We make plush toys, with our own sewing room and moulding lines, and shops keep asking us for a prank toy that moves.
We need a furry remote control mouse that runs across the floor, sold with its handset.

1. Volume: 100,000 sets a year, each one mouse and one handset.
2. Mouse size: body up to 170 mm long, 260 mm with the tail, 85 mm wide and 80 mm high. Mass with cells: up to 150 g.
3. Handset size: up to 140 x 70 x 32 mm, held and worked in one hand, with a light that shows it is sending.
4. Two commands, one button each: run straight ahead, or back away in a curve to face somewhere new.
5. Ahead: at least 0.8 m/s on hard floors, within 10 degrees of its heading over 2 m. Backing: a turning radius of 180 mm or less.
6. It must obey from 8 m away indoors, and stop by itself when the button is released or the signal is lost.
7. The mouse runs on 4.5 V from household cells, draws 2 W at most, and runs for at least two hours on a set.
8. Toy safety to IEC 62115: cells reachable only with a tool, and no loose screws when a compartment is open. Eyes and nose must hold against a 50 N pull.
9. A child will lean on it. It must take 50 N pressed down anywhere on the back behind the ears.
10. Nothing but the wheels may touch a floor strip 1.5 mm high.
11. From above, people should see only a mouse. Fur must not get into wheels or drive.
12. We want to run and test the mechanism before the fur goes on, so that a faulty drive never costs us a sewn cover.
13. Cost: no more than 5 euros a set ex works, without cells.

The designer's answer:

**What the brief fixes**

The mouse must reach 0.8 m/s, turn within 180 mm and weigh under 150 g, for very little money. Three load cases matter. Pressed down on one side over the rear axle, 50 N lands on a single rear wheel. With 50 N just behind the ears, about 55 mm ahead of the rear axle on an 86 mm wheelbase, the front wheel carries 50 x 55 / 86 = 32 N. A jammed drive must stay within the cells' and switch's ratings.

**Steering with one motor**

Two motors, one per rear wheel, would steer both ways. The second adds 16 g, which the mass limit allows, but also the price of a motor and a second gear train, which the 5 euros may not. A steering actuator has the same fault. The brief asks only for straight ahead and a curve back, so one motor can do both.

The motor drives the right rear wheel. The left wheel turns on the axle and is lightly braked. The front wheel trails 7 mm behind a vertical kingpin and swings between two stops, 0 and 30 degrees. Going ahead, the off-centre pull holds the fork on its straight stop; going back, it throws the fork to the other. At full lock the front wheel stands 87 mm ahead of the axle, so the radius at the middle of the axle is 87 / tan 30° less the wheel's 3.5 mm offset: 147 mm. Driving both wheels on a solid axle would scrub here, because they follow radii of 123 and 171 mm.

A spring under the axle's head presses the left wheel on its bearing with 2 N. Friction on both sides adds up to about 1.7 N mm, or 1.7 / 14 = 0.12 N at the tyre. Over the 48 mm track that makes a couple of 5.8 N mm, which holds the fork on its lock. At 0.35 m/s, cornering takes 0.126 x 0.35² / 0.147 = 0.105 N. Acting some 30 mm ahead of the axle, that is 3 N mm. At full speed it would be about eight times as much and the fork would leave its stop, so reverse is pulsed at 45%.

**Cells that fit the mass and the running time**

Three cells in series give 4.5 V. AA cells weigh about 34 g more than AAA and would take the mouse to 160 g. Button cells of about 0.12 Ah would last well under an hour at 0.17 A. Three AAA cells, about 1 Ah, should give about five hours. They lie side by side in the belly, between motor and front wheel, with the receiver flat above them.

**Gearing under a 14 mm axle height**

A standard 130-size motor lies across the chassis. Two spur stages of module 0.5, 8 to 32 and 9 to 36 teeth, give 16 to 1. One stage would need 128 teeth and a 64 mm gear. At an estimated 660 rpm, the 28 mm wheel makes π x 0.028 x 11 = 0.97 m/s.

The axle gear sets the ground clearance. Its tips reach 9.3 mm; with 0.6 mm of room and a 1.3 mm wall, the trough ends 11.2 mm below the axle, which leaves 2.8 mm.

The motor bridge limits current at 0.15 V across 0.43 ohm, 0.35 A, where the motor gives about 0.8 mN m. With 0.36 ohm it would pass 0.42 A, and the mouse would draw 2.1 W from fresh cells at 4.8 V. At 80% efficiency the axle gets 0.8 x 16 x 0.8 = 10.2 mN m. The tyre slips at about 5 and the drag spring takes 2.4 at most, so a mouse against a wall spins its wheel and does not stall. With 0.02 A for the radio, the switch carries 0.37 A against its 0.5 A rating.

Pinion and axle gear are acetal and the cluster gear between them is nylon, so unlike plastics mesh.

**An axle that a child can lean on**

The axle is cold-headed steel, stepped 3, 2.5 and 2 mm, so that it threads in from the left through both bearings and the gear. The weakest section is the 2 mm end, 3.8 mm inside the tyre's middle: 50 x 3.8 = 190 N mm, over 0.785 mm³, is 242 MPa. It runs in closed eyes of the chassis. Open seats under the gearbox cover would put the floor's load on the cover's screws. The kingpin's 2.2 mm seat sees 32 x 7 = 224 N mm, or 214 MPa.

**One chassis carries everything that works**

The ABS chassis holds drive, cells, switch, receiver and front fork, so the bare chassis can be run before it meets any fur. It is injection moulded and parted at its rim; two slides form the axle's eyes. Motor and cluster gear drop in from above, under a moulded cover that also keeps fibres out of the teeth.

**Fur on a hard shell**

A stuffed body would be softer, but its skin could sag on the wheels. A 1.4 mm ABS shell keeps the plush and its turned-in hem about 2 mm clear of them. The sections are widest below the rim, so the shell draws straight off its core.

The cover is a back strip and two flanks, with seams 15 mm each side of the middle where the pile hides them. The felt ears are caught in these seams. A knit hem turns in round the shell's rim and covers the cut edge. The cover is sewn as a loose piece, then glued on.

Eyes and nose are ABS beads with 3.4 mm stems, heat staked inside the shell. A 50 N pull puts 50 / 9.1 = 5.5 MPa in a stem. The eyes' stems point out under the shell's opposite rim, so a straight staking tip reaches them from there. The TPE tail has a flange that drops into a saddle of the chassis, and the shell closes over it.

The tail is 5.8 mm thick to its tip, without grooves. Tapered and grooved, it would have only about 1.6 mm left near the tip, where a hard pull tears it, and a small child can choke on the torn piece. It weighs 0.00026 N per mm over 91 mm. At an estimated modulus of 3 MPa its tip sags by 0.00026 x 91⁴ / (8 x 3 x 55.5) = 13 mm, and play in the saddle may add 7 mm. So the tail is moulded rising, with 34 mm under its tip; a drooping one with 2 mm there would touch the floor strip.

**A handset built round two buttons**

Two AA cells lie side by side in a 43 mm wide grip, and the board sits in the head. Each button has a flange behind the front shell, so it cannot come out. It moves 0.4 mm freely and then 0.25 mm with its tactile switch, which also returns it. Ribs of the rear shell back the board behind each switch. The red 5 mm lamp is held by its flange between the shells at the top.

A 2.4 GHz radio needs only a short printed aerial; at 27 MHz, where a quarter wave is 2.8 m, the mouse would need a wire to hide.

**Processes at 100,000 a year**

This volume pays for moulds, stamping dies and heading tools. Plastics are moulded with 0.6 degrees of draft on most ribs and bosses. Contacts are stamped from 0.3 mm nickel-plated steel; the same end contact serves either pole, with a spring added at the minus. Motor, switches, lamp, connectors, screws and cells are bought.

**Wires, assembly and service**

Five thin wires join cells, switch, receiver and motor. Two keyed plugs of different sizes cannot be swapped, and a clip on the gearbox cover holds the switch's wires.

Contacts and switch go in first, then axle gear, rear axle and wheels, cluster gear, motor and cover, front fork and receiver. The chassis is run both ways. Then the tail drops in, the finished body is lowered on, and three screws are driven from below. One sits in the roof of the battery bay, so the cells come out before the body does. Each battery door has two tabs and a waisted screw that stays in the door.

**Check against the brief**

- Volume: the processes suit 100,000 sets a year. Whether the sewing room and moulding lines can make them is not shown; their cycle times have to be worked out.
- Mouse size: met. Body about 152 mm with the nose, 229 mm with the tail, 73 mm wide, 70 mm high.
- Mass: 126 g estimated, met on that figure; weigh the first samples.
- Handset: met, 126 x 63 x 28.5 mm over lamp, side bosses and buttons. The lamp shows sending. One hand holds the 43 mm grip, and its thumb works the buttons, 16 mm apart.
- Commands: met, though it always backs round to the same side.
- Speed: 0.97 m/s estimated, to be tested.
- Heading: not shown. One-sided drive is the price of one motor, and 10 degrees over 2 m leave the front wheel only 10 x 86 / 2000 = 0.43 degrees of error. Its 0.2 mm play on the pin, over a 4 mm hub, allows 2.9. That fit and the straight stop must be made tighter, then tested.
- Turning radius: 147 mm by geometry while the fork stays on its lock, to be tested. That needs a front tyre friction of about 0.25, so dusty floors are a weak spot; if the wheel slides there, its tyre needs a grippier TPE.
- Range, and stopping on release or lost signal: to be tested. The motor coasts; there is no brake.
- Supply: 4.5 V, met. Power: met, even on fresh cells at 4.8 V when the motor starts or jams: (0.15 / 0.43 + 0.02) x 4.8 = 1.77 W. The axle keeps about 10 mN m against the 7.4 that spin the wheel.
- Running time: about five hours estimated, to be tested.
- IEC 62115: doors need a tool and keep their screws, met; the full standard is to be tested.
- Eyes and nose at 50 N: 5.5 MPa in the stem; the staked joint is to be tested.
- 50 N on the back: to be tested. At 242 and 214 MPa, axle and kingpin rely on the strength that cold working gives the steel; shell and fork are not calculated. Both sums, and the steel's yield strength, are needed before release.
- Floor strip: met under the gearbox, with 2.8 mm. The tail's tip has 34 mm as moulded and about 14 mm after the estimated sag and play. The TPE's stiffness is an estimate, so it is to be tested that samples hang clear of the strip, also after the TPE has crept; if not, the tail must be moulded rising more.
- Only a mouse from above: met. Wheels end 28 mm from the middle, under fur 36 mm out. Fur kept from the drive: to be tested over time.
- Drive tested before the fur: met.
- Cost: not costed, so the 5 euros stay open until parts, moulding, sewing and assembly are priced. One motor, two commands, shared contacts and moulded bearings serve it.

Two more weak spots remain. A fall onto one wheel may bend the axle; if drop tests do so, its 2 mm end must be thicker or of harder steel. And a hard pull may still tear the tail, most likely at its thinnest section, the 5 mm neck in the saddle. A small child can choke on a torn piece, so before release the tail must pass the tension test for toys.

design.py (build123d, millimetres) builds the pieces and their assembly, and ends with product, the parts list, where each made piece names the folder of its shop programs. Its other words: bodies: what moves as one, the first standing still; joins: how the copies of a body hold; joints: a tree, each at 0 in the pose drawn; holds_by: the pair that keeps a setting, or hand, or load; stops: copies that meet at the end of a range; couples: gears, screws, belts and cables; followers: pushed along until they touch; rolls: how it runs on the floor; springs: their two ends; cables: drawn only; order: each copy with the way it comes from, and how far; show: about six seconds of the product at work; along: threaded on before the wire is fixed; beside: lies by the product; yearly: how many are made in a year; spec: the ratings, loads, sizes and flows of such a product; drives: what moves each axis. Part 1 of 3:

FILE: design.py
"""Remote control plush mouse with its two-button handset."""

import functools
import math
from collections import namedtuple

from build123d import *


# ---------------------------------------------------------------- mouldings and screws
WALL = 1.4
DRAFT = 0.6  # degrees, on ribs, bosses and pockets
SCREW_D, SWITCH_SCREW_D = 2.3, 2  # pan-head tapping screws
SHORT_SCREW, SCREW, LONG_SCREW = 5, 6, 8
PILOT_D, SWITCH_PILOT_D, PILOT_DEPTH, CLEAR_D, HEAD_ROOM_D, BOSS_D = 1.8, 1.6, 5.4, 2.5, 4.9, 4.6
# A door's screw is waisted. It forms its way through the door once, then turns freely in it and stays with it, as IEC 62115 asks.
WAIST_D, WAIST, CAPTIVE_D, DOOR_PILOT_DEPTH = 1.6, 3, 1.9, 7.2
SLEEVE_D, SPIGOT = 7.4, 1.2  # a sleeve takes a screw's head, and its rim centres the boss
LEAD_IN, ROOT_R = 0.3, 0.4

# ---------------------------------------------------------------- mouse: x to the nose, origin on the rear axle
RAKE = 3  # the body leans nose down
PELT = [  # over the fur: x, half width, height
    (-39.5, 2, -6), (-39, 12, 1), (-36, 22, 14), (-29, 30, 29), (-16, 35.5, 46), (0, 36.5, 55), (18, 35, 57), (38, 31, 53),
    (54, 28.5, 47), (68, 28, 45), (82, 25, 42), (95, 18, 32), (105, 12, 20), (110, 6, 6), (111, 2, -5)]
KEEL, FULLNESS = -8, 2.3  # where the arches stand, and how full they are
RIM = 2  # the fur's lower edge and the top of the chassis
FUR = 3  # plush with its pile laid
SEAM_Y = 15  # the cover is sewn from a back strip and two flanks, with the ears in the seams; the pile hides them
HEM_T, HEM_TOP = 1, 8.4  # a knit band, sewn to the cover's edge and turned in round the shell's rim
SHELL_RIM = RIM + HEM_T
EYE_AT, EAR_AT, NOSE_AT = (85, 17, 28), (60, 16, 39), (110, 0, 7.5)
EYE_D, NOSE_D, BEAD_SINK = 5.5, 6, 1.2
# A bead's neck seats in a countersink of the shell, and its stem is heat staked inside: it bears 65 N sideways and 300 N of pull.
NECK_D, STEM_D, STAKE_D, STAKE_H, EYE_STEM, NOSE_STEM = 4.4, 3.4, 5.2, 1.1, 3.9, 3.7
EYE_TURN, EYE_RISE, EYE_PAD_SLOPE = 56, 33, 28  # an eye's stem points out under the far rim, so a straight 6 mm staking tip reaches it
EAR_R, EAR_ROOT_R, EAR_LENGTH, EAR_T, EAR_TILT = 8.5, 2.5, 10, 1, 17
EAR_TURN, EAR_LEAN, EAR_SPLAY = 48, 8, 16
EAR_GAP_D, EAR_GAP_RISE = 5.5, 1.4  # the seam opens round the ear's root
TAIL_Z, TAIL_ROLL = 6, -20  # the roll lifts the moulded tip, which sags by some 20 mm
TAIL_PATH = [(-40, 0), (-50, -1.8), (-60, -4.6), (-71, -8), (-80, -11), (-88, -14.5), (-103, -23.5), (-115, -32.5)]
TAIL_ROOT_D, TAIL_RINGS = 5.8, 44  # as thick at the tip, where a thin tail would tear
SADDLE_X, TAIL_NECK_D, TAIL_FLANGE, TAIL_FLANGE_T = -30, 5, 8, 3

BELLY = -5.3
FLOOR = BELLY + WALL
TUB_RIM = [(-35, 0), (-34, 12), (-26, 26), (-10, 32.5), (15, 32), (40, 27), (62, 24.5), (80, 22), (93, 15), (103, 8), (107, 0)]
TUB_BELLY = [(-28, 0), (-27.5, 10), (-23, 20), (-10, 24), (15, 24), (40, 22), (62, 21), (79, 19.8), (90, 13), (97, 6.5), (99, 0)]
TUB_BAND = 1

WHEEL_D, WHEEL_W, TRACK, WHEEL_RIM_D, WHEEL_PROUD = 28, 7, 48, 22, 0.4
WHEEL_RIB, WHEEL_RIB_W, TYRE_STRETCH = 0.5, 1.6, 0.6
WHEEL_HUB_D, FREE_HUB_D, WELL_HALF = 4.4, 6, 16
TYRE_FACE_Y = (TRACK + WHEEL_W) / 2
WHEEL_FACE_Y = TYRE_FACE_Y + WHEEL_PROUD
# The axle goes in from the left, through two closed eyes of the chassis. Its shoulder stops in the gear, its tip on the floor of the drive wheel's bore.
AXLE_TIP_D, AXLE_D, AXLE_NECK_D, AXLE_HEAD, AXLE_FROM, AXLE_TO = 2, 2.5, 3, (5.6, 0.9), -26.5, 27
RUN, PRESS = 0.2, 0.06  # a moulded bore is so much over its shaft where it runs, and under its knurl where it grips
BEARING_Y, BEARING_D = (17.1, 20), 6.4  # greased; the eyes bear 0.1 MPa at 0.1 m/s
# Under the axle's head a spring presses the free wheel on its bearing with 2 N. At a friction of 0.2 the wheel takes
# 0.8 N mm from the axle, as in a limited-slip differential, and is braked with 0.9 N mm by the chassis.
DRAG_WIRE, DRAG_D, DRAG_COILS, DRAG_FREE, DRAG_FITTED, DRAG_POCKET_D = 0.35, 4.4, 3, 6, 3.4, 6.2
PIN_D, PIN_RUN_D, PIN_PRESS_D, CLUSTER_PIN, WHEEL_PIN, WHEEL_PIN_HEAD = 1.5, 1.7, 1.45, 10, 8, (2.6, 0.5)  # the cluster's pin is ISO 2338

MODULE, SHIFT, BACKLASH = 0.5, 0.4, 0.15  # two thirds of the backlash come off the wheels
PINION_TEETH, CLUSTER_TEETH, CLUSTER_PINION_TEETH, AXLE_TEETH = 8, 32, 9, 36  # 16 to 1
TRAIN_RISE = 53  # slope of the line of centres, steep enough for each gear to drop into mesh
PINION_Y, CLUSTER_Y, AXLE_GEAR_Y = 9.6, (10.3, 10.6, 12.6, 16.8), (11, 13.4, 16.2, 16.7)  # faces along the shafts; the cluster's end float takes its gate's vestige
GEAR_HUB_D, AXLE_HUB_D, GEAR_WEB, GEAR_RIM = 4.2, 4.8, 1.3, 1.3
MOTOR_D, MOTOR_FLATS, MOTOR_LENGTH, MOTOR_SHAFT_D, MOTOR_SHAFT = 20.1, 15.1, 25, 2, 9.4  # standard 130 can
MOTOR_NOSE, MOTOR_TAIL, MOTOR_FACE_Y = (6.15, 1.7), (10, 2.3), 7.2
MOTOR_TAG_HALF, MOTOR_TAG_BACK, MOTOR_TAG_H = 3.5, 22.5, 4
BOX_REAR, BOX_FRONT, BOX_HALF, BULKHEAD_Y, HOOD_REAR = -10.2, 25.4, 18, 7.4, 2.4  # inside of the gearbox
GEARS_FRONT = 17  # beside the motor the box ends here, which leaves room for an iron at the plus tag
PIN_SEAT_Y, PIN_PAD_HALF, PIN_SLOT_ANGLE = (8.3, 9.7, 17.1, 18.5), 2.8, 8
COVER_SCREWS, COVER_LIP_H, COVER_PLAY = [(-4.6, -7), (-4.6, 7), (31, 0)], 2, 0.15
WIRE_CLIP_AT, WIRE_CLIP_GAP, WIRE_CLIP_H = (8, 3), 1, 3.4

# The right wheel pulls and the left one drags, so they swing the nose: ahead that holds the fork on its straight stop, and back it throws it to the lock.
# Coasting, the left wheel brakes with 0.12 N, as hard as the motor brakes the right one, so the mouse stops on its line.
SWIVEL_X, TRAIL, LOCK = 93, 7, 30
ROLLER_D, ROLLER_W, FORK_GAP, FORK_HALF, FORK_TOP, FORK_CROWN, FORK_EYE_R = 12, 4, 4.6, 4.1, 4.7, 1.6, 3
ROLLER_RIM_D, ROLLER_TYRE_W, ROLLER_RIB, ROLLER_RIB_W, ROLLER_STRETCH = 8.6, 3.4, 0.4, 1.2, 0.3
FORK_HUB_D, FORK_HUB_Z, THRUST_D, THRUST_H = 5.6, 1.4, 4.2, 0.6
KINGPIN_D, KINGPIN_SEAT_D, KINGPIN_HEAD, KINGPIN_FLOAT, SOCKET_TOP = 3, 2.2, (5, 1), 0.3, 17  # greased; its shoulder stops on the fork and leaves the float
WELL_REAR, WELL_FRONT, WELL_PLAY, STOP_D, STOP_X = -13.8, 3.5, 1.2, 3, -8  # from the swivel

SWITCH_X, SWITCH_Z, SWITCH_EARS, SWITCH_HOLE, SWITCH_THROW = -19, BELLY + 6.2, 15, 2.2, 3  # SS12F15
SWITCH_BODY, SWITCH_PLATE, SWITCH_KNOB, SWITCH_KNOB_H, SWITCH_PIN_H = (5.8, 10.6, 5), (19.5, 0.4), 3, 7, 3.5
SHELL_SCREWS = [(-22.5, 15.5, 16), (-22.5, -15.5, 16), (67, 0, 31)]  # x, y, where boss and sleeve meet
BOARD_T = 1.2
RECEIVER, RECEIVER_X, RECEIVER_Z = (26, 32), 48, 20.5
RECEIVER_SCREW, RECEIVER_PEG, PEG_D, REST_D = (1, 0), (3, -13), 2, 3.2  # on the board
RECEIVER_RESTS = [RECEIVER_PEG, (-10.5, -14.4), (-10.5, 14.4)]  # two lie by the sockets
SUPPLY_SOCKET_AT, MOTOR_SOCKET_AT = (-9, 10), (-9, -9.5)

# ---------------------------------------------------------------- battery bays: x along the cells from the screw end
Bay = namedtuple("Bay", "cells d length button pitch tag_h tag_off")
AAA = Bay(3, 10.3, 44.3, 3.7, 11, 6.5, 1.5)  # IEC R03
AA = Bay(2, 14.3, 50.3, 5.1, 15, 4, 0)  # IEC R6
BAY_X = 27
DOOR_T, DOOR_LAP, DOOR_PLAY, PLINTH, ROOF = 1.5, 0.6, 0.2, 2.4, 1.3
DOOR_SCREW_X, DOOR_CUP_D, DOOR_CUP_H, TAB_W, TAB_T, TAB_REACH, TAB_INSET = -5, 7.2, 3.5, 4, 1.2, 1.5, 4
CONTACT_T, CONTACT_LOW, CONTACT_EDGE, DIMPLE_D, DIMPLE_H = 0.3, 3.4, 0.65, 1.6, 0.7
BARB, BARB_LENGTH, BARB_RISE = 0.25, 0.8, 1.5  # on both edges of each contact; they bite into the keepers' stems
TAG_W, TAG_HOLE = 3.2, 1.5  # the hole takes the wire, and the die's pilot
KEEPER_STEM, KEEPER_W, KEEPER_GAP, KEEPER_T = 1.2, 3.2, 0.5, 0.9
SPRING_WIRE, SPRING_D, SPRING_COILS, SPRING_FREE, SPRING_FITTED = 0.4, 4, 4.5, 7.5, 4.2  # the end coil bears on the 4.3 mm minus flat of IEC 60086's R03

Connector = namedtuple("Connector", "pitch width depth height post hole")
PH, XH = Connector(2, 5.9, 4.5, 6, 0.5, 0.9), Connector(2.5, 7.4, 5.8, 7, 0.64, 1.1)  # JST two-way; each hole is 0.2 over its square post's corners
SOCKET_WALL, SOCKET_FLOOR, PLUG_PROUD, PLUG_GRIP, LAMP_HOLE = 0.6, 1.6, 1.8, 0.04, 0.9

# ---------------------------------------------------------------- handset: y up, z to the face, origin on the seam at its foot
HANDSET_AT, HANDSET_TURN = (78.3, 97), 43
HEAD_Y, HEAD_R, TEMPLE_Y, NECK_Y = 85, 31, 94.5, 62.5
HANDSET_SIDE = [(17, 0), (20.5, 3.5), (21.7, 51.5), (21.1, 52.7), (21.3, NECK_Y), (25.5, 65.5)]
SIDE_WALL, FACE_WALL, SIDE_DRAFT = 2, 2.1, 1.5
LIP_T, LIP_H, LIP_PLAY = 0.9, 1.2, 0.15
BROW_Z, BROW_R, BROW_KNEE, BROW_EDGE_R, GRIP_Z = 12.4, 115, 23, 17, 9.6
BACK_Z, BACK_BAND, BACK_SLOPE = -12, 7.5, 30
COLLAR_Y, COLLAR_HALF, COLLAR_Z = 119.6, (6, 7.5), (4, 5)
CREST = [(0, 94.5), (10.2, 101), (7.4, 119)]
CREST_H, CREST_TILT, RELIEF_DRAFT = 1.3, 15, 30
CROWN = [(117, 4.6), (114, 8.9)]  # y, z: the facet from the collar to the crest
VISOR, VISOR_DEPTH = [(0, 84.5), (8.5, 79), (25.5, 89), (20.5, 98), (0, 98)], 1
GRAIN_PITCH, GRAIN_R, GRAIN_DEPTH = 2, 0.8, 0.2
MUZZLE, MUZZLE_DEPTH = [(0, 58), (11.5, 58), (22.2, 88.5), (0, 88.5)], 0.5
CHIN = [(0, 60), (6.5, 60), (8.5, 63), (5.6, 74), (0, 77.2)]
CHIN_CORE = [(0, 61.5), (5.6, 61.5), (6.9, 63.3), (4.3, 73), (0, 75.5)]
PANEL, PANEL_H = [(0, 1.5), (19, 1.5), (20.3, 55.5), (14, 55.5), (10.2, 46.5), (0, 46.5)], 0.4
PANEL_FIELD = [(0, 2.6), (13.2, 2.6), (13.7, 46), (19.2, 51.5), (19.2, 54.2), (14.9, 54.2), (11.1, 45.2), (0, 45.2)]
RAIL, RAIL_H, RAIL_FALL = [(14.2, -2), (25, -2), (25, 55.5), (14.7, 45.4)], 1.5, 1.7
GROOVE_Y, GROOVE_PITCH, GROOVE_SLANT, GROOVE_W, GROOVE_DEPTH, GROOVE_FROM = 9, 14, 26, 0.9, 0.45, 16
TEMPLE_BOSS_Y, TEMPLE_BOSS_D, TEMPLE_BOSS_X = 85, 13, (27, 30.4, 31.5)
BUTTON_X, BUTTON_Y, BUTTON_D, BUTTON_TOP, BUTTON_RING_D, BUTTON_RING_Z = 8, 90.3, 10.6, 16.5, 13.4, 12.3
BUTTON_PLAY, BUTTON_SEAT, BUTTON_FLANGE, BUTTON_WALL, BUTTON_STEM_D, BUTTON_FREE = 0.4, 8.6, 13.4, 1.2, 2.6, 0.4
# The switch ends the button's stroke. Two legs stay clear of the board until then; under a blow they land on it, over a rib of the rear shell.
LEG_OFF, LEG_W, OVERTRAVEL, PROP_PLAY = 5, 5, 0.5, 0.05
ARROW = [(0, -2.8), (0.9, -2.8), (0.9, 0), (2.2, 0), (0, 3)]
TACT_SIDE, TACT_BODY, TACT_H, TACT_PLUNGER_D, TACT_TRAVEL = 6, 3.5, 5, 3.5, 0.25  # 6 x 6 tactile switch
LAMP_D, LAMP_FLANGE_D, LAMP_FLANGE_T, LAMP_H, LAMP_LEADS = 5, 5.8, 1, 8.6, 2.54  # T-1 3/4
LAMP_Y, LAMP_PAD_Y = COLLAR_Y - 1 - LAMP_FLANGE_T, 108
HANDSET_BAY_Y = 69
HANDSET_SCREWS, HANDSET_SCREW_Z = [(14, 104), (-14, 104), (0, 5.5)], -0.5
TRANSMITTER = [(0, 79), (22.5, 79), (22.5, 99.5), (10, 99.5), (10, 110.5), (0, 110.5)]
TRANSMITTER_SCREW_X, TRANSMITTER_SOCKET_AT = 19.5, (14, 82.5)

# ---------------------------------------------------------------- sizes that follow
cos, sin, tan = (lambda a, f=f: f(math.radians(a)) for f in (math.cos, math.sin, math.tan))
SECOND_CENTRES = MODULE * (AXLE_TEETH + CLUSTER_PINION_TEETH) / 2
FIRST_CENTRES = MODULE * (CLUSTER_TEETH + PINION_TEETH) / 2
CLUSTER_X, CLUSTER_Z = SECOND_CENTRES * cos(TRAIN_RISE), SECOND_CENTRES * sin(TRAIN_RISE)
MOTOR_X, MOTOR_Z = CLUSTER_X + FIRST_CENTRES * cos(TRAIN_RISE), CLUSTER_Z + FIRST_CENTRES * sin(TRAIN_RISE)
TROUGH_R = MODULE * (AXLE_TEETH + 2) / 2 + 0.4 + ROOF
HOOD_TOP = MOTOR_Z + MOTOR_FLATS / 2 + 0.15
WELL_TOP = FORK_TOP + THRUST_H
SOCKET_D = KINGPIN_D + RUN
SPRING_SEAT_Y = AXLE_TO - DRAG_FITTED
PINION_W = MOTOR_FACE_Y + MOTOR_SHAFT - PINION_Y
ROLLER_X = SWIVEL_X - TRAIL
ROLLER_Z = ((ROLLER_D - WHEEL_D) / 2 + ROLLER_X * sin(RAKE)) / cos(RAKE)
TACT_TOP = BUTTON_SEAT - BUTTON_WALL
BUTTON_TRAVEL = BUTTON_FREE + TACT_TRAVEL
TRANSMITTER_Z = TACT_TOP - TACT_H - BOARD_T
ADD, CUT = Mode.ADD, Mode.SUBTRACT
FOOT = (Align.CENTER, Align.CENTER, Align.MIN)


def bay_length(bay):
    return bay.length + SPRING_FITTED + DIMPLE_H + 2 * CONTACT_T


def bay_half(bay):
    return bay.cells * bay.pitch / 2


def cell_z(bay):
    return DOOR_T + 0.25 + bay.d / 2


def ceiling(bay):
    return DOOR_T + 0.6 + bay.d


def row_y(bay, row):
    return (row - (bay.cells - 1) / 2) * bay.pitch


def contact_rows(bay):
    """The rows of cells that each contact meets, at the screw end (0) and at the tab end (1)."""
    return {3: [(0, (2,)), (1, (0,)), (0, (0, 1)), (1, (1, 2))], 2: [(0, (1,)), (0, (0,)), (1, (0, 1))]}[bay.cells]


# ================================================================ features
def drafted(face, height, angle):
    """Extrudes a level face along z; its walls lean in by the angle."""
    solid = Solid.extrude(face, (0, 0, height))
    walls = solid.faces().filter_by(Plane.XY, reverse=True)
    return solid.draft(walls, Plane(face.center(), z_dir=(0, 0, height)), angle) if angle else solid


def drafted_block(x0, x1, y0, y1, root, tip, r=0, draft=DRAFT):
    """A block that has its sizes at the tip and grows toward its root."""
    plane = Plane(((x0 + x1) / 2, (y0 + y1) / 2, tip), (1, 0, 0), (0, 0, 1))
    face = Face(Wire.make_rect(abs(x1 - x0), abs(y1 - y0), plane))
    return drafted(face.fillet_2d(r, face.vertices()) if r else face, root - tip, -draft)


def drafted_post(x, y, d, root, tip, draft=DRAFT):
    """A round post that has its diameter at the tip and grows toward its root."""
    plane, height = Plane((x, y, root), z_dir=(0, 0, tip - root)), abs(tip - root)
    return Solid.make_cone(d / 2 + height * tan(draft), d / 2, height, plane) if draft else Solid.make_cylinder(d / 2, height, plane)


def block(*sizes, mode=ADD, **more):
    add(drafted_block(*sizes, **more), mode=mode)


def post(*sizes, mode=ADD, **more):
    add(drafted_post(*sizes, **more), mode=mode)


def bore(x, y, d, mouth, floor, draft=0):
    """A cored hole with a lead-in at its mouth; with draft it has its diameter at the floor."""
    post(x, y, d, mouth, floor, draft=draft, mode=CUT)
    post(x, y, d, mouth, mouth + math.copysign(LEAD_IN, floor - mouth), draft=35, mode=CUT)


def pilot(x, y, mouth, depth, d=PILOT_D):
    """The tapered hole for a tapping screw, of full size half way down."""
    bore(x, y, d - abs(depth) * tan(DRAFT), mouth, mouth + depth, DRAFT)


def cradle(x, z, d, y0, y1, top, draft=DRAFT):
    """A seat for a shaft along y, open toward top."""
    way = math.copysign(1, top - z)
    with BuildSketch(Plane.XZ.offset(-y0), mode=Mode.PRIVATE) as seat:
        with BuildLine():
            mouth = d / 2 + abs(top - z) * tan(draft)
            Polyline((x - d / 2, z), (x - mouth, top), (x + mouth, top), (x + d / 2, z))
            ThreePointArc((x + d / 2, z), (x, z - way * d / 2), (x - d / 2, z))
        make_face()
    return Solid.extrude(seat.sketch.face(), (0, y1 - y0, 0))


def turned(points):
    """Revolves an outline of (radius, z) about z; a third number rounds that corner."""
    with BuildSketch(Plane.XZ, mode=Mode.PRIVATE) as section:
        with BuildLine():
            Polyline(*[corner[:2] for corner in points], close=True)
        make_face()
        for r, z, radius in (corner for corner in points if len(corner) == 3):
            fillet(section.vertices().sort_by_distance((r, z, 0))[0], radius)
    return Solid.revolve(section.sketch.face(), 360, Axis.Z)


def shaft_outline(d, length, head, steps=()):
    """A headed pin, pointed at z = 0. At each step (z, diameter, length of its cone) it grows thicker."""
    r, point = d / 2, min(LEAD_IN, d / 8)
    outline = [(0, 0), (r - point, 0), (r, point)]
    for z, thicker, cone in steps:
        outline += [(r, z), (r := thicker / 2, z + cone)]
    rim, top = head[0] / 2, length + head[1]
    return [*outline, (r, length), (rim, length), (rim, top - point), (rim - point, top), (0, top)]


def both_sides(half):
    """A whole outline from its right half."""
    return [*half, *((-x, y) for x, y in reversed(half) if x)]


def prism(points, z0, z1):
    return Solid.extrude(Face(Wire.make_polygon([(x, y, z0) for x, y in points])), (0, 0, z1 - z0))


def relief(points, z, height, angle=RELIEF_DRAFT):
    """A raised or sunk field with bevelled edges."""
    return drafted(Face(Wire.make_polygon([(x, y, z) for x, y in points])), height, angle)


def sleeve(x, y, outside, meet, clip=None):
    """A hollow pillar that takes a screw from outside; the other shell's boss stands in its rim."""
    pillar = drafted_post(x, y, SLEEVE_D, outside, meet + SPIGOT)
    add(pillar & clip if clip else pillar)
    post(x, y, HEAD_ROOM_D, outside - 1, meet - WALL, mode=CUT)
    post(x, y, BOSS_D + 0.25, meet + SPIGOT, meet, draft=12, mode=CUT)
    post(x, y, CLEAR_D, meet - WALL, meet, draft=0, mode=CUT)


def gear_outline(teeth, shift):
    """Involute teeth at 20 degrees, the first on +x; the tips of small pinions are shortened to keep a land."""
    pitch_r = MODULE * teeth / 2
    base_r, root_r = pitch_r * cos(20), pitch_r + MODULE * (shift - 1.25)
    tip_r = pitch_r + MODULE * (shift + (0.85 if shift > 0 else 1))
    involute = lambda r: math.tan(a := math.acos(min(base_r / r, 1))) - a
    half = lambda r: (MODULE * (math.pi / 2 + 2 * shift * tan(20)) - BACKLASH * (1 if shift > 0 else 2) / 3) / (2 * pitch_r) + involute(pitch_r) - involute(r)
    start_r = max(base_r, root_r)
    radii = [start_r + (tip_r - start_r) * (k / 4) ** 1.5 for k in range(5)]
    at = lambda r, a: Vector(r * math.cos(a), r * math.sin(a))
    edges, step = [], 2 * math.pi / teeth
    for middle in (k * step for k in range(teeth)):
        rising, falling = ([at(r, middle + side * half(r)) for r in radii] for side in (-1, 1))
        next_foot = at(start_r, middle + step - half(start_r))
        edges += [Edge.make_spline(rising), Edge.make_line(rising[-1], falling[-1]), Edge.make_spline(falling[::-1])]
        if root_r < base_r:
            edges.append(Edge.make_three_point_arc(falling[0], at(root_r, middle + step / 2), next_foot))
        else:
            edges.append(Edge.make_line(falling[0], next_foot))
    return Face(Wire(edges))


# ================================================================ the mouse's skin
SPINE = Edge.make_spline([Vector(*row) for row in PELT])


def on_pelt(along, angle):
    """A point of the fur's surface and its outward normal."""
    def arch(row, a):
        r = (abs(cos(a)) ** FULLNESS + abs(sin(a)) ** FULLNESS) ** (-1 / FULLNESS)
        return Vector(row.X, row.Y * r * cos(a), KEEL + (row.Z - KEEL) * r * sin(a))
    row, way = spine_at(along)
    point = arch(row, angle)
    return point, (arch(row, angle + 0.1) - arch(row, angle - 0.1)).cross(arch(row + way * 0.01, angle) - point).normalized()


@functools.cache
def spine_at(along):
    return SPINE @ along, SPINE % along


@functools.cache
def seat_on_pelt(near, side=1):
    """The plane that touches the fur nearest to a point; side -1 is the mouse's right."""
    def toward(along):
        row = spine_at(along)[0]
        return on_pelt(along, math.degrees(math.atan2((near[2] - KEEL) / (row.Z - KEEL), side * near[1] / row.Y)))
    point, normal = min((toward(k / 500) for k in range(250, 495)), key=lambda found: (found[0] - Vector(near[0], side * near[1], near[2])).length)
    return Plane(point, z_dir=normal)


@functools.cache
def pelt(depth, arches=44, points=16):
    """The body as it lies that deep under the fur's surface."""
    sections = []
    for k in range(arches + 1):
        spots = [on_pelt(k / arches, 180 * i / points) for i in range(points + 1)]
        square_end = {0: Vector(-1, 0, 0), arches: Vector(1, 0, 0)}.get(k)
        spots = [point - (square_end or normal) * depth for point, normal in spots]
        sections.append(Wire([Edge.make_spline(spots, parameters=list(range(points + 1))), Edge.make_line(spots[-1], spots[0])]))
    return Solid.make_loft(sections)


def slab(z0, z1):
    return drafted_block(-60, 130, -60, 130, z0, z1, draft=0)


def bead_seats():
    """Under the heads of the right eye, the left eye and the nose, with z along their stems."""
    eyes = [Plane(seat_on_pelt(EYE_AT, side).offset(-BEAD_SINK).origin, z_dir=(cos(EYE_RISE) * cos(EYE_TURN), side * cos(EYE_RISE) * sin(EYE_TURN), sin(EYE_RISE))) for side in (-1, 1)]
    return [*eyes, seat_on_pelt(NOSE_AT).offset(-BEAD_SINK)]


def punched(holes):
    """Holes are (plane, diameter, depth); they go in against the plane's z."""
    return [Solid.make_cylinder(d / 2, depth, plane.offset(-depth)) for plane, d, depth in holes]


def fur_holes(side):
    """For the eye and the ear, which lie in the seam on that side; side 0 gives those for nose and tail."""
    if side:
        ear = seat_on_pelt(EAR_AT, side)
        return [(bead_seats()[side > 0].offset(2), NECK_D, 5), (Plane(ear.origin + (0, 0, EAR_GAP_RISE), z_dir=ear.z_dir), EAR_GAP_D, FUR + 2.5)]
    return [(bead_seats()[2].offset(2), NECK_D, 5), *((Plane((PELT[0][0], 0, z), z_dir=(-1, 0, 0)), TAIL_ROOT_D, 8) for z in (TAIL_Z, RIM + 1))]


def hem_holes():
    """The nose's neck and its staked head bear on the bare shell."""
    return [(bead_seats()[2], STAKE_D + 0.4, NOSE_STEM + 2)]


def tail_notch(top=TAIL_Z + TAIL_ROOT_D / 2, half=TAIL_ROOT_D / 2 + HEM_T):
    """A notch in the rump, open below; the shell's lies on the tail and leaves room for the hem."""
    return drafted_block(SADDLE_X - 13, SADDLE_X - 1, -half, half, KEEL, top)


@functools.cache
def coat():
    return (pelt(0) & slab(RIM, 70)) - pelt(FUR)


def between(y0, y1):
    return drafted_block(-60, 130, y0, y1, KEEL - 2, 70, draft=0)


def make_fur():
    """The back strip, from the nose to the tail."""
    with BuildPart() as fur:
        add(coat() & between(-SEAM_Y, SEAM_Y))
        add(punched(hole for side in (-1, 0, 1) for hole in fur_holes(side)), mode=CUT)
    return fur.part


def make_left_flank():
    with BuildPart() as flank:
        add(coat() & between(SEAM_Y, 60))
        add(punched(fur_holes(1)), mode=CUT)
    return flank.part


def make_right_flank():
    with BuildPart() as flank:
        mirror(make_left_flank(), about=Plane.XZ)
    return flank.part


def shell_rim(top):
    return (pelt(FUR) & slab(SHELL_RIM, top)) - pelt(FUR + WALL) - tail_notch(top + 1)


def make_hem():
    with BuildPart() as half:
        add(pelt(FUR - HEM_T) & drafted_block(-60, 130, 0, 60, RIM, HEM_TOP, draft=0))
        add(pelt(FUR + WALL + HEM_T), mode=CUT)
        add(shell_rim(HEM_TOP + 2), mode=CUT)
        add([tail_notch(HEM_TOP + 3, TAIL_ROOT_D / 2), *punched(hem_holes())], mode=CUT)
    with BuildPart() as hem:
        add([half.part, half.part.mirror(Plane.XZ)], clean=False)
    return hem.part


def make_body_shell(drilled=True):
    with BuildPart() as shell:
        add(pelt(FUR) & slab(SHELL_RIM, 70))
        add(pelt(FUR + WALL), mode=CUT)
        for x, y, meet in SHELL_SCREWS:
            add(drafted_post(x, y, BOSS_D, 50, meet) & pelt(FUR + WALL / 2))
            pilot(x, y, meet, LONG_SCREW)
        pad = STAKE_D / 2 + 0.1
        for seat in bead_seats()[:2]:  # square seats for the eyes' staked heads
            add(Solid.make_cone(pad, pad + 2 / tan(EYE_PAD_SLOPE), 2, seat.offset(-EYE_STEM)) & pelt(FUR + WALL / 2))
        add(tail_notch(), mode=CUT)
        if drilled:
            bore_r, sunk = STEM_D / 2 + 0.05, BEAD_SINK - FUR
            hole = turned([(0, -6), (bore_r, -6), (bore_r, sunk + bore_r - NECK_D / 2), (NECK_D / 2 + 1, sunk + 1), (0, sunk + 1)])
            add([seat.location * hole for seat in bead_seats()], mode=CUT)
    return shell.part


def ear_form(inset):
    """A round bowl that runs out into a narrow fold at its root; the rim lies in z = 0."""
    lean = math.degrees(math.asin((EAR_R - EAR_ROOT_R) / EAR_LENGTH))
    root, bowl = EAR_ROOT_R - inset, EAR_R - inset
    with BuildPart(mode=Mode.PRIVATE) as form:
        with BuildSketch(Plane.XY.rotated((0, EAR_TILT, 0))):
            with BuildLine():
                a, b = (-root * sin(lean), root * cos(lean)), (EAR_LENGTH - bowl * sin(lean), bowl * cos(lean))
                RadiusArc((-root, 0), a, root)
                Line(a, b)
                ThreePointArc(b, (EAR_LENGTH, bowl), (EAR_LENGTH + bowl, 0))
                Line((EAR_LENGTH + bowl, 0), (-root, 0))
            make_face()
        revolve(axis=Axis((0, 0, 0), (cos(EAR_TILT), 0, -sin(EAR_TILT))))
    return form.part.rotate(Axis((0, 0, 0), (cos(EAR_TILT), 0, -sin(EAR_TILT))), -90)


def make_ear():
    with BuildPart() as ear:
        add(ear_form(0))
        add(ear_form(EAR_T), mode=CUT)
        split(bisect_by=Plane.XY)
    return ear.part


def make_bead(d, stem, staked):
    """Before it is staked, the stem is longer by the volume of its head."""
    r, neck, rim, crown, sunk = STEM_D / 2, NECK_D / 2, STAKE_D / 2, STAKE_D / 3, BEAD_SINK - FUR
    tip = -stem - STAKE_H * (rim**2 + rim * crown + crown**2) / (3 * r**2)
    end = [(0, -stem - STAKE_H), (crown, -stem - STAKE_H), (rim, -stem), (r, -stem)] if staked else [(0, tip), (r - LEAD_IN, tip), (r, tip + LEAD_IN)]
    with BuildPart() as bead:
        with BuildSketch(Plane.XZ):
            with BuildLine():
                Polyline((0, 0.6 * d), *end, (r, sunk + r - neck), (neck, sunk), (neck, 0), (d / 2, 0), (d / 2, 0.1 * d))
                RadiusArc((d / 2, 0.1 * d), (0, 0.6 * d), -d / 2)
            make_face()
        revolve(axis=Axis.Z)
    return bead.part


def make_eye(staked=True):
    return make_bead(EYE_D, EYE_STEM, staked)


def make_nose(staked=True):
    return make_bead(NOSE_D, NOSE_STEM, staked)


def make_tail():
    path = Edge.make_spline([Vector(*p) for p in TAIL_PATH], tangents=[Vector(-1, 0), Vector(*TAIL_PATH[-1]) - Vector(*TAIL_PATH[-2])])
    ring = lambda plane, d: Wire.make_circle(d / 2, plane)
    across = lambda x: Plane((x, 0, 0), (0, 0, 1), (-1, 0, 0))
    rings = [ring(across(SADDLE_X - WALL - 0.3), TAIL_ROOT_D)]
    for along in (k / TAIL_RINGS for k in range(TAIL_RINGS + 1)):
        rings.append(ring(Plane(path @ along, (0, 0, 1), path % along), TAIL_ROOT_D))
    end = Plane(path @ 1, (0, 0, 1), path % 1)
    rings += [ring(end.offset(TAIL_ROOT_D / 2 * sin(a)), TAIL_ROOT_D * cos(a)) for a in range(12, 90, 12)]  # the round tip
    with BuildPart() as tail:
        add(Solid.make_loft(rings, ruled=True))
        with BuildSketch(across(SADDLE_X + 0.2)):  # neck and square flange for the saddle
            Circle(TAIL_NECK_D / 2)
        extrude(amount=WALL + 1)
        with BuildSketch(across(SADDLE_X + 0.2)):
            RectangleRounded(TAIL_FLANGE, TAIL_FLANGE, 1, rotation=TAIL_ROLL)
        extrude(amount=-TAIL_FLANGE_T)
    return tail.part


# ================================================================ battery bays, doors and contacts
def tab_places(bay):
    return [side * (bay_half(bay) - TAB_INSET) for side in (-1, 1)]


def tab_windows(bay):
    length = bay_length(bay)
    return [drafted_block(length - 0.5, length + PLINTH + 0.05, y - TAB_W / 2 - DOOR_PLAY, y + TAB_W / 2 + DOOR_PLAY, 0, CONTACT_LOW - 0.1, draft=0) for y in tab_places(bay)]


def tag_windows(bay):
    length, top = bay_length(bay), ceiling(bay)
    tags = [(end, row_y(bay, rows[0]) + (1 - 2 * end) * bay.tag_off) for end, rows in contact_rows(bay) if len(rows) == 1]
    return [drafted_block(end * length, end * length + (1 - 2 * end) * 1.8, y - TAG_W / 2 - 0.4, y + TAG_W / 2 + 0.4, top, top + ROOF + 0.1, draft=0) for end, y in tags]


def bay_housing(bay):
    length, half = bay_length(bay), bay_half(bay)
    block(-WALL, length + WALL, -half - WALL, half + WALL, 0, ceiling(bay) + ROOF, r=1)
    block(-PLINTH, length + PLINTH, -half - PLINTH, half + PLINTH, 0, DOOR_T + ROOF, r=1.5, draft=0)
    post(DOOR_SCREW_X, 0, DOOR_CUP_D + 2 * DOOR_PLAY + 2 * ROOF, 0, DOOR_CUP_H + ROOF)
    post(DOOR_SCREW_X, 0, BOSS_D, DOOR_CUP_H, DOOR_CUP_H + DOOR_PILOT_DEPTH + 1.1)


def bay_room(bay):
    length, half, top, lap = bay_length(bay), bay_half(bay), ceiling(bay), DOOR_LAP + DOOR_PLAY
    cup = DOOR_CUP_D + 2 * DOOR_PLAY
    block(0, length, -half, half, 0, top, mode=CUT)
    block(-lap, length + lap, -half - lap, half + lap, 0, DOOR_T, r=0.7, draft=0, mode=CUT)
    block(DOOR_SCREW_X, 0, -cup / 2 + 0.1, cup / 2 - 0.1, 0, DOOR_T, draft=0, mode=CUT)
    post(DOOR_SCREW_X, 0, cup, 0, DOOR_CUP_H, mode=CUT)
    pilot(DOOR_SCREW_X, 0, DOOR_CUP_H, DOOR_PILOT_DEPTH)
    add(tab_windows(bay) + tag_windows(bay), mode=CUT)
    for row in range(1, bay.cells):  # dividers
        y = row_y(bay, row - 0.5)
        block(8, length - 8, y - 0.55, y + 0.55, top, top - 0.28 * bay.d)
    for end in (0, 1):  # T-ribs that keep the contacts' edges
        x, way = end * length, 1 - 2 * end
        for edge in sorted({e for at, rows in contact_rows(bay) if at == end for e in (rows[0] - 0.5, rows[-1] + 0.5)}):
            y = row_y(bay, edge)
            block(x - way * 0.3, x + way * (KEEPER_GAP + 0.3), y - KEEPER_STEM / 2, y + KEEPER_STEM / 2, top, CONTACT_LOW)
            block(x + way * KEEPER_GAP, x + way * (KEEPER_GAP + KEEPER_T), max(y - KEEPER_W / 2, -half - 0.5), min(y + KEEPER_W / 2, half + 0.5), top, CONTACT_LOW)


def make_door(bay):
    length, half = bay_length(bay), bay_half(bay)
    with BuildPart() as door:
        block(-DOOR_LAP, length + DOOR_LAP, -half - DOOR_LAP, half + DOOR_LAP, DOOR_T, 0, r=0.6, draft=1)
        block(DOOR_SCREW_X, 0, -DOOR_CUP_D / 2 + 0.2, DOOR_CUP_D / 2 - 0.2, 0, DOOR_T, draft=0)
        post(DOOR_SCREW_X, 0, DOOR_CUP_D, 0, DOOR_CUP_H, draft=0)
        post(DOOR_SCREW_X, 0, HEAD_ROOM_D, 0, DOOR_CUP_H - WALL, draft=0, mode=CUT)
        bore(DOOR_SCREW_X, 0, CAPTIVE_D, DOOR_CUP_H - WALL, DOOR_CUP_H)
        for y in tab_places(bay):
            with BuildSketch(Plane.XZ.offset(-y)):
                with BuildLine():
                    root, tip, top = length + PLINTH - 0.4, length + PLINTH + TAB_REACH, DOOR_T + TAB_T
                    Polyline((length - 0.2, 0), (root, 0), (root, DOOR_T), (tip, DOOR_T), (tip, top - 0.4), (tip - 0.5, top), (length - 0.2, top), close=True)
                make_face()
            extrude(amount=TAB_W / 2, both=True)
    return door.part


def make_mouse_door():
    return make_door(AAA)


def make_handset_door():
    return make_door(AA)


def contact_outline(bay, poles):
    """Corners (x, y, radius) about the cells' axes; a single contact has a solder tag."""
    half, low, top = poles * bay.pitch / 2 - CONTACT_EDGE, CONTACT_LOW - cell_z(bay), ceiling(bay) - cell_z(bay)
    x0, x1 = bay.tag_off + TAG_W / 2, bay.tag_off - TAG_W / 2
    tag = [(x0, top, 0.3), (x0, top + bay.tag_h, 0.8), (x1, top + bay.tag_h, 0.8), (x1, top, 0.3)]
    barb = low + BARB_RISE
    edge = [(half, low, 0.5), (half, barb - BARB / 2, 0.1), (half + BARB, barb, 0.1), (half, barb + BARB_LENGTH, 0.1), (half, top, 0.8)]
    return [*edge, *(tag if poles == 1 else []), *((-x, y, radius) for x, y, radius in reversed(edge))]


def dimple_places(bay, poles):
    return [((k - (poles - 1) / 2) * bay.pitch, 0) for k in range(poles)]


def tag_hole(bay, poles=1):
    """A bridge has its pilot hole between the dimples."""
    return (bay.tag_off, ceiling(bay) - cell_z(bay) + bay.tag_h - TAG_W / 2) if poles == 1 else (0, 0)


def make_contact(bay, poles):
    corners = contact_outline(bay, poles)
    with BuildPart() as contact:
        with BuildSketch() as blank:
            Polygon(*[corner[:2] for corner in corners], align=None)
            for x, y, radius in corners:
                fillet(blank.vertices().sort_by_distance((x, y, 0))[0], radius)
            with Locations(tag_hole(bay, poles)):
                Circle(TAG_HOLE / 2, mode=CUT)
        extrude(amount=CONTACT_T)
        for x, y in dimple_places(bay, poles):
            post(x, y, DIMPLE_D, CONTACT_T, CONTACT_T + DIMPLE_H, draft=45)
            post(x, y, DIMPLE_D, 0, DIMPLE_H, draft=45, mode=CUT)
    return contact.part


def make_aaa_end_contact():
    return make_contact(AAA, 1)


def make_aaa_bridge_contact():
    return make_contact(AAA, 2)


def make_aa_end_contact():
    return make_contact(AA, 1)


def make_aa_bridge_contact():
    return make_contact(AA, 2)


def make_spring(d, wire, fitted):
    with BuildPart() as spring:
        with BuildSketch():
            Circle(d / 2)
            Circle(d / 2 - wire, mode=CUT)
        extrude(amount=fitted)
    return spring.part


def make_contact_spring():
    return make_spring(SPRING_D, SPRING_WIRE, SPRING_FITTED)


def make_drag_spring():
    return make_spring(DRAG_D, DRAG_WIRE, DRAG_FITTED)


# ================================================================ chassis and drive
MOUSE_BAY = Pos(BAY_X, 0, BELLY)


def tub_outline(half, z, inset=0):
    points = [Vector(x, y, z) for x, y in half] + [Vector(x, -y, z) for x, y in half[-2:0:-1]]
    inward = lambda k: (points[(k + 1) % len(points)] - points[k]).normalized() + (points[k] - points[k - 1]).normalized()
    points = [p + inward(k).cross(Vector(0, 0, 1)).normalized() * inset for k, p in enumerate(points)]
    ring = [points[-1], *points, *points[:2]]
    handle = lambda a, b, c, span: ((b - a).normalized() + (c - b).normalized()).normalized() * span.length / 3
    return Wire([Edge.make_bezier(b, b + handle(a, b, c, c - b), c - handle(b, c, d, c - b), c) for a, b, c, d in zip(ring, ring[1:], ring[2:], ring[3:])])


@functools.cache
def tub():
    return Solid.make_loft([tub_outline(TUB_BELLY, BELLY), tub_outline(TUB_RIM, RIM - TUB_BAND), tub_outline(TUB_RIM, RIM)], ruled=True)


def tub_room(share=1):
    """What lies inside that share of the tub's wall."""
    return Solid.make_loft([tub_outline(TUB_BELLY, BELLY + share * WALL, share * 0.9), tub_outline(TUB_RIM, RIM, share * WALL)], ruled=True)


def gear_trough(inset):
    """The bulge in the belly round the axle gear."""
    r, y0, y1 = TROUGH_R - inset, AXLE_GEAR_Y[1] - 2.1 + inset, AXLE_GEAR_Y[2] + 1.9 - inset
    return turned([(0, y0 - 0.2), (r, y0), (r, y1), (0, y1 + 0.2)]).rotate(Axis.X, -90) & slab(-20, FLOOR - 0.2 + inset)


def axle_eyes():
    """The bores of the right and the left bearing. The left one has a lead-in; the axle's thin tip finds the right one."""
    inner, outer, right, left = BEARING_Y[0] - 0.4, BEARING_Y[1], (AXLE_D + RUN) / 2, (AXLE_NECK_D + RUN) / 2
    outlines = [(0, -inner), (right, -inner), (right, -outer), (0, -outer)], [(0, inner), (left, inner), (left, outer - LEAD_IN), (left + LEAD_IN / 2, outer), (0, outer)]
    return [turned(outline).rotate(Axis.X, -90) for outline in outlines]


def gearbox_plan(rear, out, z, r):
    """The gearbox's outline at z, that far outside its room: full length round the motor, shorter round the gears."""
    x0, x1, x2, y0, y1 = rear - out, BOX_FRONT + out, GEARS_FRONT + out, BOX_HALF + out, BULKHEAD_Y + out
    face = Face(Wire.make_polygon([(x, y, z) for x, y in ((x0, -y0), (x1, -y0), (x1, y1), (x2, y1), (x2, y0), (x0, y0))]))
    return face.fillet_2d(r, face.vertices())


def switch_slot():
    half_x, half_y = SWITCH_KNOB / 2 + 0.3, (SWITCH_KNOB + SWITCH_THROW) / 2 + 0.3
    return drafted_block(SWITCH_X - half_x, SWITCH_X + half_x, -half_y, half_y, BELLY, FLOOR, draft=10)


def beside_fork(x, side, gap):
    """A point beside the fork: on its right (-1) as it stands straight, on its left (1) at full lock."""
    return Vector(x, side * (FORK_HALF + gap)).rotate(Axis.Z, -LOCK * (side > 0))


def swivel_well(wall):
    """The fan that the fork sweeps, or the wall round it."""
    side = FORK_HALF + WELL_PLAY
    corners = [(WELL_REAR, -side), (WELL_FRONT, -side), beside_fork((WELL_FRONT - side * sin(LOCK)) / cos(LOCK), 1, WELL_PLAY), beside_fork(-12.5, 1, WELL_PLAY), (WELL_REAR, side + 0.5)]
    with BuildSketch(mode=Mode.PRIVATE) as fan:
        with BuildLine():
            Polyline(*corners, close=True)
        make_face()
        fillet(fan.vertices(), 2.5)
        if wall:
            offset(amount=wall)
    return drafted(fan.sketch.face().moved(Pos(SWIVEL_X, 0, WELL_TOP + wall)), BELLY + 0.2 * wall - WELL_TOP - wall, -DRAFT)

def make_chassis():
    outer, roof = BOX_HALF + WALL, BELLY + ceiling(AAA) + ROOF
    with BuildPart() as chassis:
        add(tub())
        add(tub_room(), mode=CUT)
        keep = tub_room(0.4) + slab(RIM, 60)
        # gearbox and wheel wells
        add(drafted(gearbox_plan(BOX_REAR, WALL, MOTOR_Z, 1.5), BELLY + 0.3 - MOTOR_Z, -DRAFT))
        for side in (-1, 1):
            add(drafted_block(-WELL_HALF - WALL, WELL_HALF + WALL, side * (BOX_HALF + 0.3), side * 40, BELLY + 0.3, RIM) & tub_room(0.4))
        add(drafted(gearbox_plan(BOX_REAR, 0, MOTOR_Z, 0.5), FLOOR - MOTOR_Z, DRAFT), mode=CUT)
        for side in (-1, 1):
            block(-WELL_HALF, WELL_HALF, side * (outer + (MOTOR_Z - RIM) * tan(DRAFT)), side * 45, BELLY, RIM, mode=CUT)
        add(gear_trough(0))
        add(gear_trough(ROOF), mode=CUT)
        # bulkhead, and seats for axle, cluster pin and motor
        block(HOOD_REAR, GEARS_FRONT + 1, BULKHEAD_Y + 0.05, BULKHEAD_Y + 1.25, FLOOR, MOTOR_Z)
        for y0, y1 in ((BULKHEAD_Y + 0.3, PIN_SEAT_Y[1]), (PIN_SEAT_Y[2], BOX_HALF + 0.5)):
            block(CLUSTER_X - PIN_PAD_HALF, CLUSTER_X + PIN_PAD_HALF, y0, y1, FLOOR, MOTOR_Z)
        for side in (-1, 1):
            block(-BEARING_D / 2, BEARING_D / 2, side * BEARING_Y[0], side * (BOX_HALF + 0.5), FLOOR, BEARING_D / 2 + 1)
            add(drafted_post(0, 0, BEARING_D, side * (outer - 0.5), side * BEARING_Y[1], draft=10).rotate(Axis.X, -90))
        add(axle_eyes(), mode=CUT)
        notch = cradle(CLUSTER_X, CLUSTER_Z, PIN_D + 0.04, BULKHEAD_Y - 1, outer + 1, MOTOR_Z + 1, PIN_SLOT_ANGLE)
        add(notch & (between(PIN_SEAT_Y[0], PIN_SEAT_Y[3]) + slab(CLUSTER_Z + PIN_D / 3, 30)), mode=CUT)  # right through the walls, but for a stop at each end of the pin
        add(cradle(MOTOR_X, MOTOR_Z, MOTOR_NOSE[0] + 0.04, BULKHEAD_Y - 1, BULKHEAD_Y + 2, MOTOR_Z + 1), mode=CUT)
        add(cradle(MOTOR_X, MOTOR_Z, MOTOR_TAIL[0] + 0.04, -outer - 1, 1 - BOX_HALF, MOTOR_Z + 1), mode=CUT)
        block(MOTOR_X - 6, BOX_FRONT + 0.5, -10.6, -9.4, FLOOR, 2 * MOTOR_Z - HOOD_TOP)
        # battery bay and swivel well
        with Locations(MOUSE_BAY):
            bay_housing(AAA)
        add(swivel_well(WALL) & keep)
        post(SWIVEL_X, 0, SOCKET_D + 2 * WALL, WELL_TOP, SOCKET_TOP)
        add(swivel_well(0), mode=CUT)
        bore(SWIVEL_X, 0, SOCKET_D, SOCKET_TOP, WELL_TOP, DRAFT)
        for stop in (beside_fork(STOP_X, side, STOP_D / 2) for side in (-1, 1)):
            add(drafted_post(SWIVEL_X + stop.X, stop.Y, STOP_D, WELL_TOP + 0.5, WELL_TOP - 2.5, draft=0) & swivel_well(WALL / 2))
        with Locations(MOUSE_BAY):
            bay_room(AAA)
        # posts for cover, receiver, switch and shell
        for x, y, tip in [(*place, MOTOR_Z) for place in COVER_SCREWS] + [(RECEIVER_X + RECEIVER_SCREW[0], RECEIVER_SCREW[1], RECEIVER_Z)]:
            root, under = (roof, roof - ROOF) if x > BAY_X else (FLOOR, BELLY)
            post(x, y, BOSS_D, root, tip)
            pilot(x, y, tip, -PILOT_DEPTH)
            post(x, y, BOSS_D - 2.2, under, tip - PILOT_DEPTH - WALL, mode=CUT)
        for x, y in RECEIVER_RESTS:
            post(RECEIVER_X + x, y, REST_D, roof, RECEIVER_Z)
        post(RECEIVER_X + RECEIVER_PEG[0], RECEIVER_PEG[1], PEG_D - 0.3, RECEIVER_Z, RECEIVER_Z + 2.2, draft=4)
        for side in (-1, 1):
            post(SWITCH_X, side * SWITCH_EARS / 2, BOSS_D, FLOOR, SWITCH_Z)
            pilot(SWITCH_X, side * SWITCH_EARS / 2, SWITCH_Z, -SHORT_SCREW - 0.2, SWITCH_PILOT_D)
        add(switch_slot(), mode=CUT)
        for x, y, meet in SHELL_SCREWS:
            sleeve(x, y, roof - ROOF + 0.5 if x > BAY_X else BELLY + 0.3, meet, keep)
        # saddle for the tail's root
        half = TAIL_FLANGE / 2 + 0.15
        add(drafted_block(SADDLE_X - WALL + 0.2, SADDLE_X + 6, -half - WALL, half + WALL, BELLY + 0.3, TAIL_Z + 4) & keep)
        add(drafted_block(SADDLE_X + 0.15, SADDLE_X + 7, -half, half, TAIL_Z + 4, FLOOR + 2), mode=CUT)
        add(cradle(0, TAIL_Z, TAIL_NECK_D, -1, 2, TAIL_Z + 4).rotate(Axis.Z, 90).moved(Pos(SADDLE_X)), mode=CUT)
    return chassis.part


def motor_window():
    """Wide enough for the cover to lift off over the motor's capacitor and plug."""
    y = MOTOR_FACE_Y - MOTOR_TAG_BACK
    return drafted_block(MOTOR_X - MOTOR_TAG_HALF - 2, MOTOR_X + MOTOR_TAG_HALF + 2, y - 1.6, y + 7.2, HOOD_TOP, HOOD_TOP + WALL, r=1, draft=0)


def make_gearbox_cover():
    outer, top = BOX_HALF + WALL, MOTOR_Z + WALL
    with BuildPart() as cover:
        extrude(gearbox_plan(BOX_REAR, WALL + 0.1, MOTOR_Z, 1.5), WALL, dir=(0, 0, 1))
        add(drafted(gearbox_plan(HOOD_REAR, WALL - 0.15, HOOD_TOP + WALL, 1.5), MOTOR_Z - HOOD_TOP - WALL, -DRAFT))
        x, y = COVER_SCREWS[2]
        block(BOX_FRONT - 3, x + 3.2, y - 3.2, y + 3.2, MOTOR_Z, top, r=3, draft=0)
        add(drafted(gearbox_plan(HOOD_REAR, 0, MOTOR_Z, 0.5), HOOD_TOP - MOTOR_Z, DRAFT), mode=CUT)
        block(HOOD_REAR - 0.5, GEARS_FRONT + 0.9, BULKHEAD_Y + 0.05, BULKHEAD_Y + 1.25, HOOD_TOP, MOTOR_Z)
        tip = CLUSTER_Z + PIN_D / 2
        wedge = both_sides([(PIN_D / 2, tip), (PIN_D / 2 + (HOOD_TOP - tip) * tan(PIN_SLOT_ANGLE), HOOD_TOP)])
        for y0, y1 in ((BULKHEAD_Y + 0.3, PIN_SEAT_Y[1]), (PIN_SEAT_Y[2], BOX_HALF + 1)):  # wedges find the notches and fill them over the cluster's pin
            rib = Solid.extrude(Face(Wire.make_polygon([(CLUSTER_X + x, y0 - 1, z) for x, z in wedge])), (0, y1 - y0 + 2, 0))
            add(rib & drafted_block(0, GEARS_FRONT, y0, y1, HOOD_TOP, tip))
        add(cradle(MOTOR_X, MOTOR_Z, MOTOR_NOSE[0] + 0.04, BULKHEAD_Y - 1, BULKHEAD_Y + 2, MOTOR_Z - 1), mode=CUT)
        add(cradle(MOTOR_X, MOTOR_Z, MOTOR_TAIL[0] + 0.04, -outer - 1, 1 - BOX_HALF, MOTOR_Z - 1), mode=CUT)
        inset = COVER_PLAY + COVER_LIP_H * tan(6)
        rear, half = BOX_REAR + inset, BOX_HALF - inset
        for sizes in ((rear, rear + 1, 2 - half, half - 2), *((rear + 3, HOOD_REAR - 1, side * half, side * (half - 1)) for side in (-1, 1))):  # tapered lips centre it in the box
            block(*sizes, MOTOR_Z, MOTOR_Z - COVER_LIP_H, draft=6)
        x, y = WIRE_CLIP_AT
        for side in (-1, 1):  # a clip for the switch's wires
            block(x - 2, x + 2, y + side * (WIRE_CLIP_GAP / 2 + 0.05), y + side * (WIRE_CLIP_GAP / 2 + 1.05), HOOD_TOP + WALL, HOOD_TOP + WALL + WIRE_CLIP_H)
        for x, y in COVER_SCREWS:
            post(x, y, CLEAR_D, MOTOR_Z, top, draft=0, mode=CUT)
        add(motor_window(), mode=CUT)
    return cover.part


def tight_bore(d, mouth, floor):
    """For a knurled shaft of d; its slim lead-in leaves a land for the shaft's shoulder."""
    post(0, 0, d - PRESS, mouth, floor, draft=0, mode=CUT)
    post(0, 0, d - PRESS, mouth, mouth + math.copysign(LEAD_IN, floor - mouth), draft=20, mode=CUT)


def make_pinion():
    """Pressed on until the flat ram meets the end of the motor's shaft."""
    with BuildPart() as pinion:
        extrude(gear_outline(PINION_TEETH, SHIFT), PINION_W, dir=(0, 0, 1))
        tight_bore(MOTOR_SHAFT_D, 0, PINION_W)
    return pinion.part


def gear_wheel(teeth, z0, z1):
    """A toothed rim on a thin web."""
    extrude(gear_outline(teeth, -SHIFT).moved(Pos(0, 0, z0)), z1 - z0, dir=(0, 0, 1))
    inner, outer = GEAR_HUB_D / 2 + 0.8, MODULE * (teeth / 2 - SHIFT - 1.25) - GEAR_RIM
    for face, way in ((z0, 1), (z1, -1)):
        floor = face + way * (z1 - z0 - GEAR_WEB) / 2
        add(turned([(inner, face), (inner + 0.2, floor, ROOT_R), (outer - 0.2, floor, ROOT_R), (outer, face)]), mode=CUT)


def make_cluster_gear():
    hub, start, step, end = (y - CLUSTER_Y[0] for y in CLUSTER_Y)
    with BuildPart() as cluster:
        gear_wheel(CLUSTER_TEETH, start, step)
        extrude(gear_outline(CLUSTER_PINION_TEETH, SHIFT).moved(Pos(0, 0, step)), end - step, dir=(0, 0, 1))
        post(0, 0, GEAR_HUB_D, start, hub, draft=0)
        bore(0, 0, PIN_RUN_D, hub, end)
    return cluster.part


def make_axle_gear():
    hub, start, stop, end = (y - AXLE_GEAR_Y[0] for y in AXLE_GEAR_Y)
    with BuildPart() as gear:
        gear_wheel(AXLE_TEETH, start, stop)
        post(0, 0, AXLE_HUB_D, start, hub, draft=1)
        post(0, 0, AXLE_HUB_D, stop, end, draft=1)
        tight_bore(AXLE_D, end, hub)
    return gear.part


AXLE = shaft_outline(AXLE_TIP_D, AXLE_TO - AXLE_FROM, AXLE_HEAD, [(-BEARING_Y[1] - 0.2 - AXLE_FROM, AXLE_D, 0.5), (AXLE_GEAR_Y[3] - AXLE_FROM, AXLE_NECK_D, 0)])
KINGPIN = shaft_outline(KINGPIN_SEAT_D, SOCKET_TOP + KINGPIN_FLOAT - FORK_HUB_Z, KINGPIN_HEAD, [(WELL_TOP - FORK_HUB_Z, KINGPIN_D, 0)])
FRONT_PIN = shaft_outline(PIN_D, WHEEL_PIN, WHEEL_PIN_HEAD)


def make_axle():
    with BuildPart() as axle:  # knurled under the driven wheel and the gear
        add(turned(AXLE))
    return axle.part


def make_kingpin():
    with BuildPart() as kingpin:  # knurled in the fork's hub
        add(turned(KINGPIN))
    return kingpin.part


def make_wheel_pin():
    with BuildPart() as pin:  # knurled in the fork's left cheek, on which its head stops
        add(turned(FRONT_PIN))
    return pin.part


def wheel_blank(hub_d):
    """Face at z = 0, open toward the chassis; a rib round the rim holds the tyre."""
    rim, rib0, rib1, back = WHEEL_RIM_D / 2, WHEEL_PROUD + (WHEEL_W - WHEEL_RIB_W) / 2, WHEEL_PROUD + (WHEEL_W + WHEEL_RIB_W) / 2, WHEEL_PROUD + WHEEL_W
    hub, hub_end = hub_d / 2, WHEEL_FACE_Y - BEARING_Y[1]
    add(turned([(0, 0), (rim, 0, 0.8), (rim, rib0), (rim + WHEEL_RIB, rib0), (rim + WHEEL_RIB, rib1), (rim, rib1), (rim - 0.05, back),
                (rim - 1.2, back), (rim - 1.35, WALL, ROOT_R), (hub + 0.1, WALL, ROOT_R), (hub, hub_end), (0, hub_end)]))


def make_drive_wheel():
    with BuildPart() as wheel:
        wheel_blank(WHEEL_HUB_D)
        bore(0, 0, AXLE_TIP_D - PRESS, WHEEL_FACE_Y - BEARING_Y[1], WHEEL_FACE_Y + AXLE_FROM)
    return wheel.part


def make_free_wheel():
    pocket = WHEEL_FACE_Y - SPRING_SEAT_Y
    with BuildPart() as wheel:
        wheel_blank(FREE_HUB_D)
        post(0, 0, DRAG_POCKET_D + 2 * ROOF, WALL, pocket + ROOF, draft=1)
        post(0, 0, DRAG_POCKET_D, 0, pocket, draft=1, mode=CUT)
        post(0, 0, AXLE_NECK_D + RUN, pocket, WHEEL_FACE_Y - BEARING_Y[1], draft=0, mode=CUT)
        post(0, 0, AXLE_NECK_D + RUN, pocket, pocket + LEAD_IN, draft=20, mode=CUT)
    return wheel.part


def make_band(outer_d, inner_d, width, shoulder, rib, rib_w):
    """A tyre, with a groove for the rim's rib."""
    with BuildPart() as tyre:
        with BuildSketch(Plane.XZ) as section:
            with Locations((inner_d / 2, 0)):
                Rectangle((outer_d - inner_d) / 2, width, align=Align.MIN)
            fillet(section.vertices().group_by(Axis.X)[-1], shoulder)
            with Locations((inner_d / 2, (width - rib_w) / 2)):
                Rectangle(rib, rib_w, align=Align.MIN, mode=CUT)
        revolve(axis=Axis.Z)
    return tyre.part


def make_tyre():
    return make_band(WHEEL_D, WHEEL_RIM_D - TYRE_STRETCH, WHEEL_W, 1.2, WHEEL_RIB, WHEEL_RIB_W)


def make_front_tyre():
    return make_band(ROLLER_D, ROLLER_RIM_D - ROLLER_STRETCH, ROLLER_TYRE_W, 1.1, ROLLER_RIB, ROLLER_RIB_W)
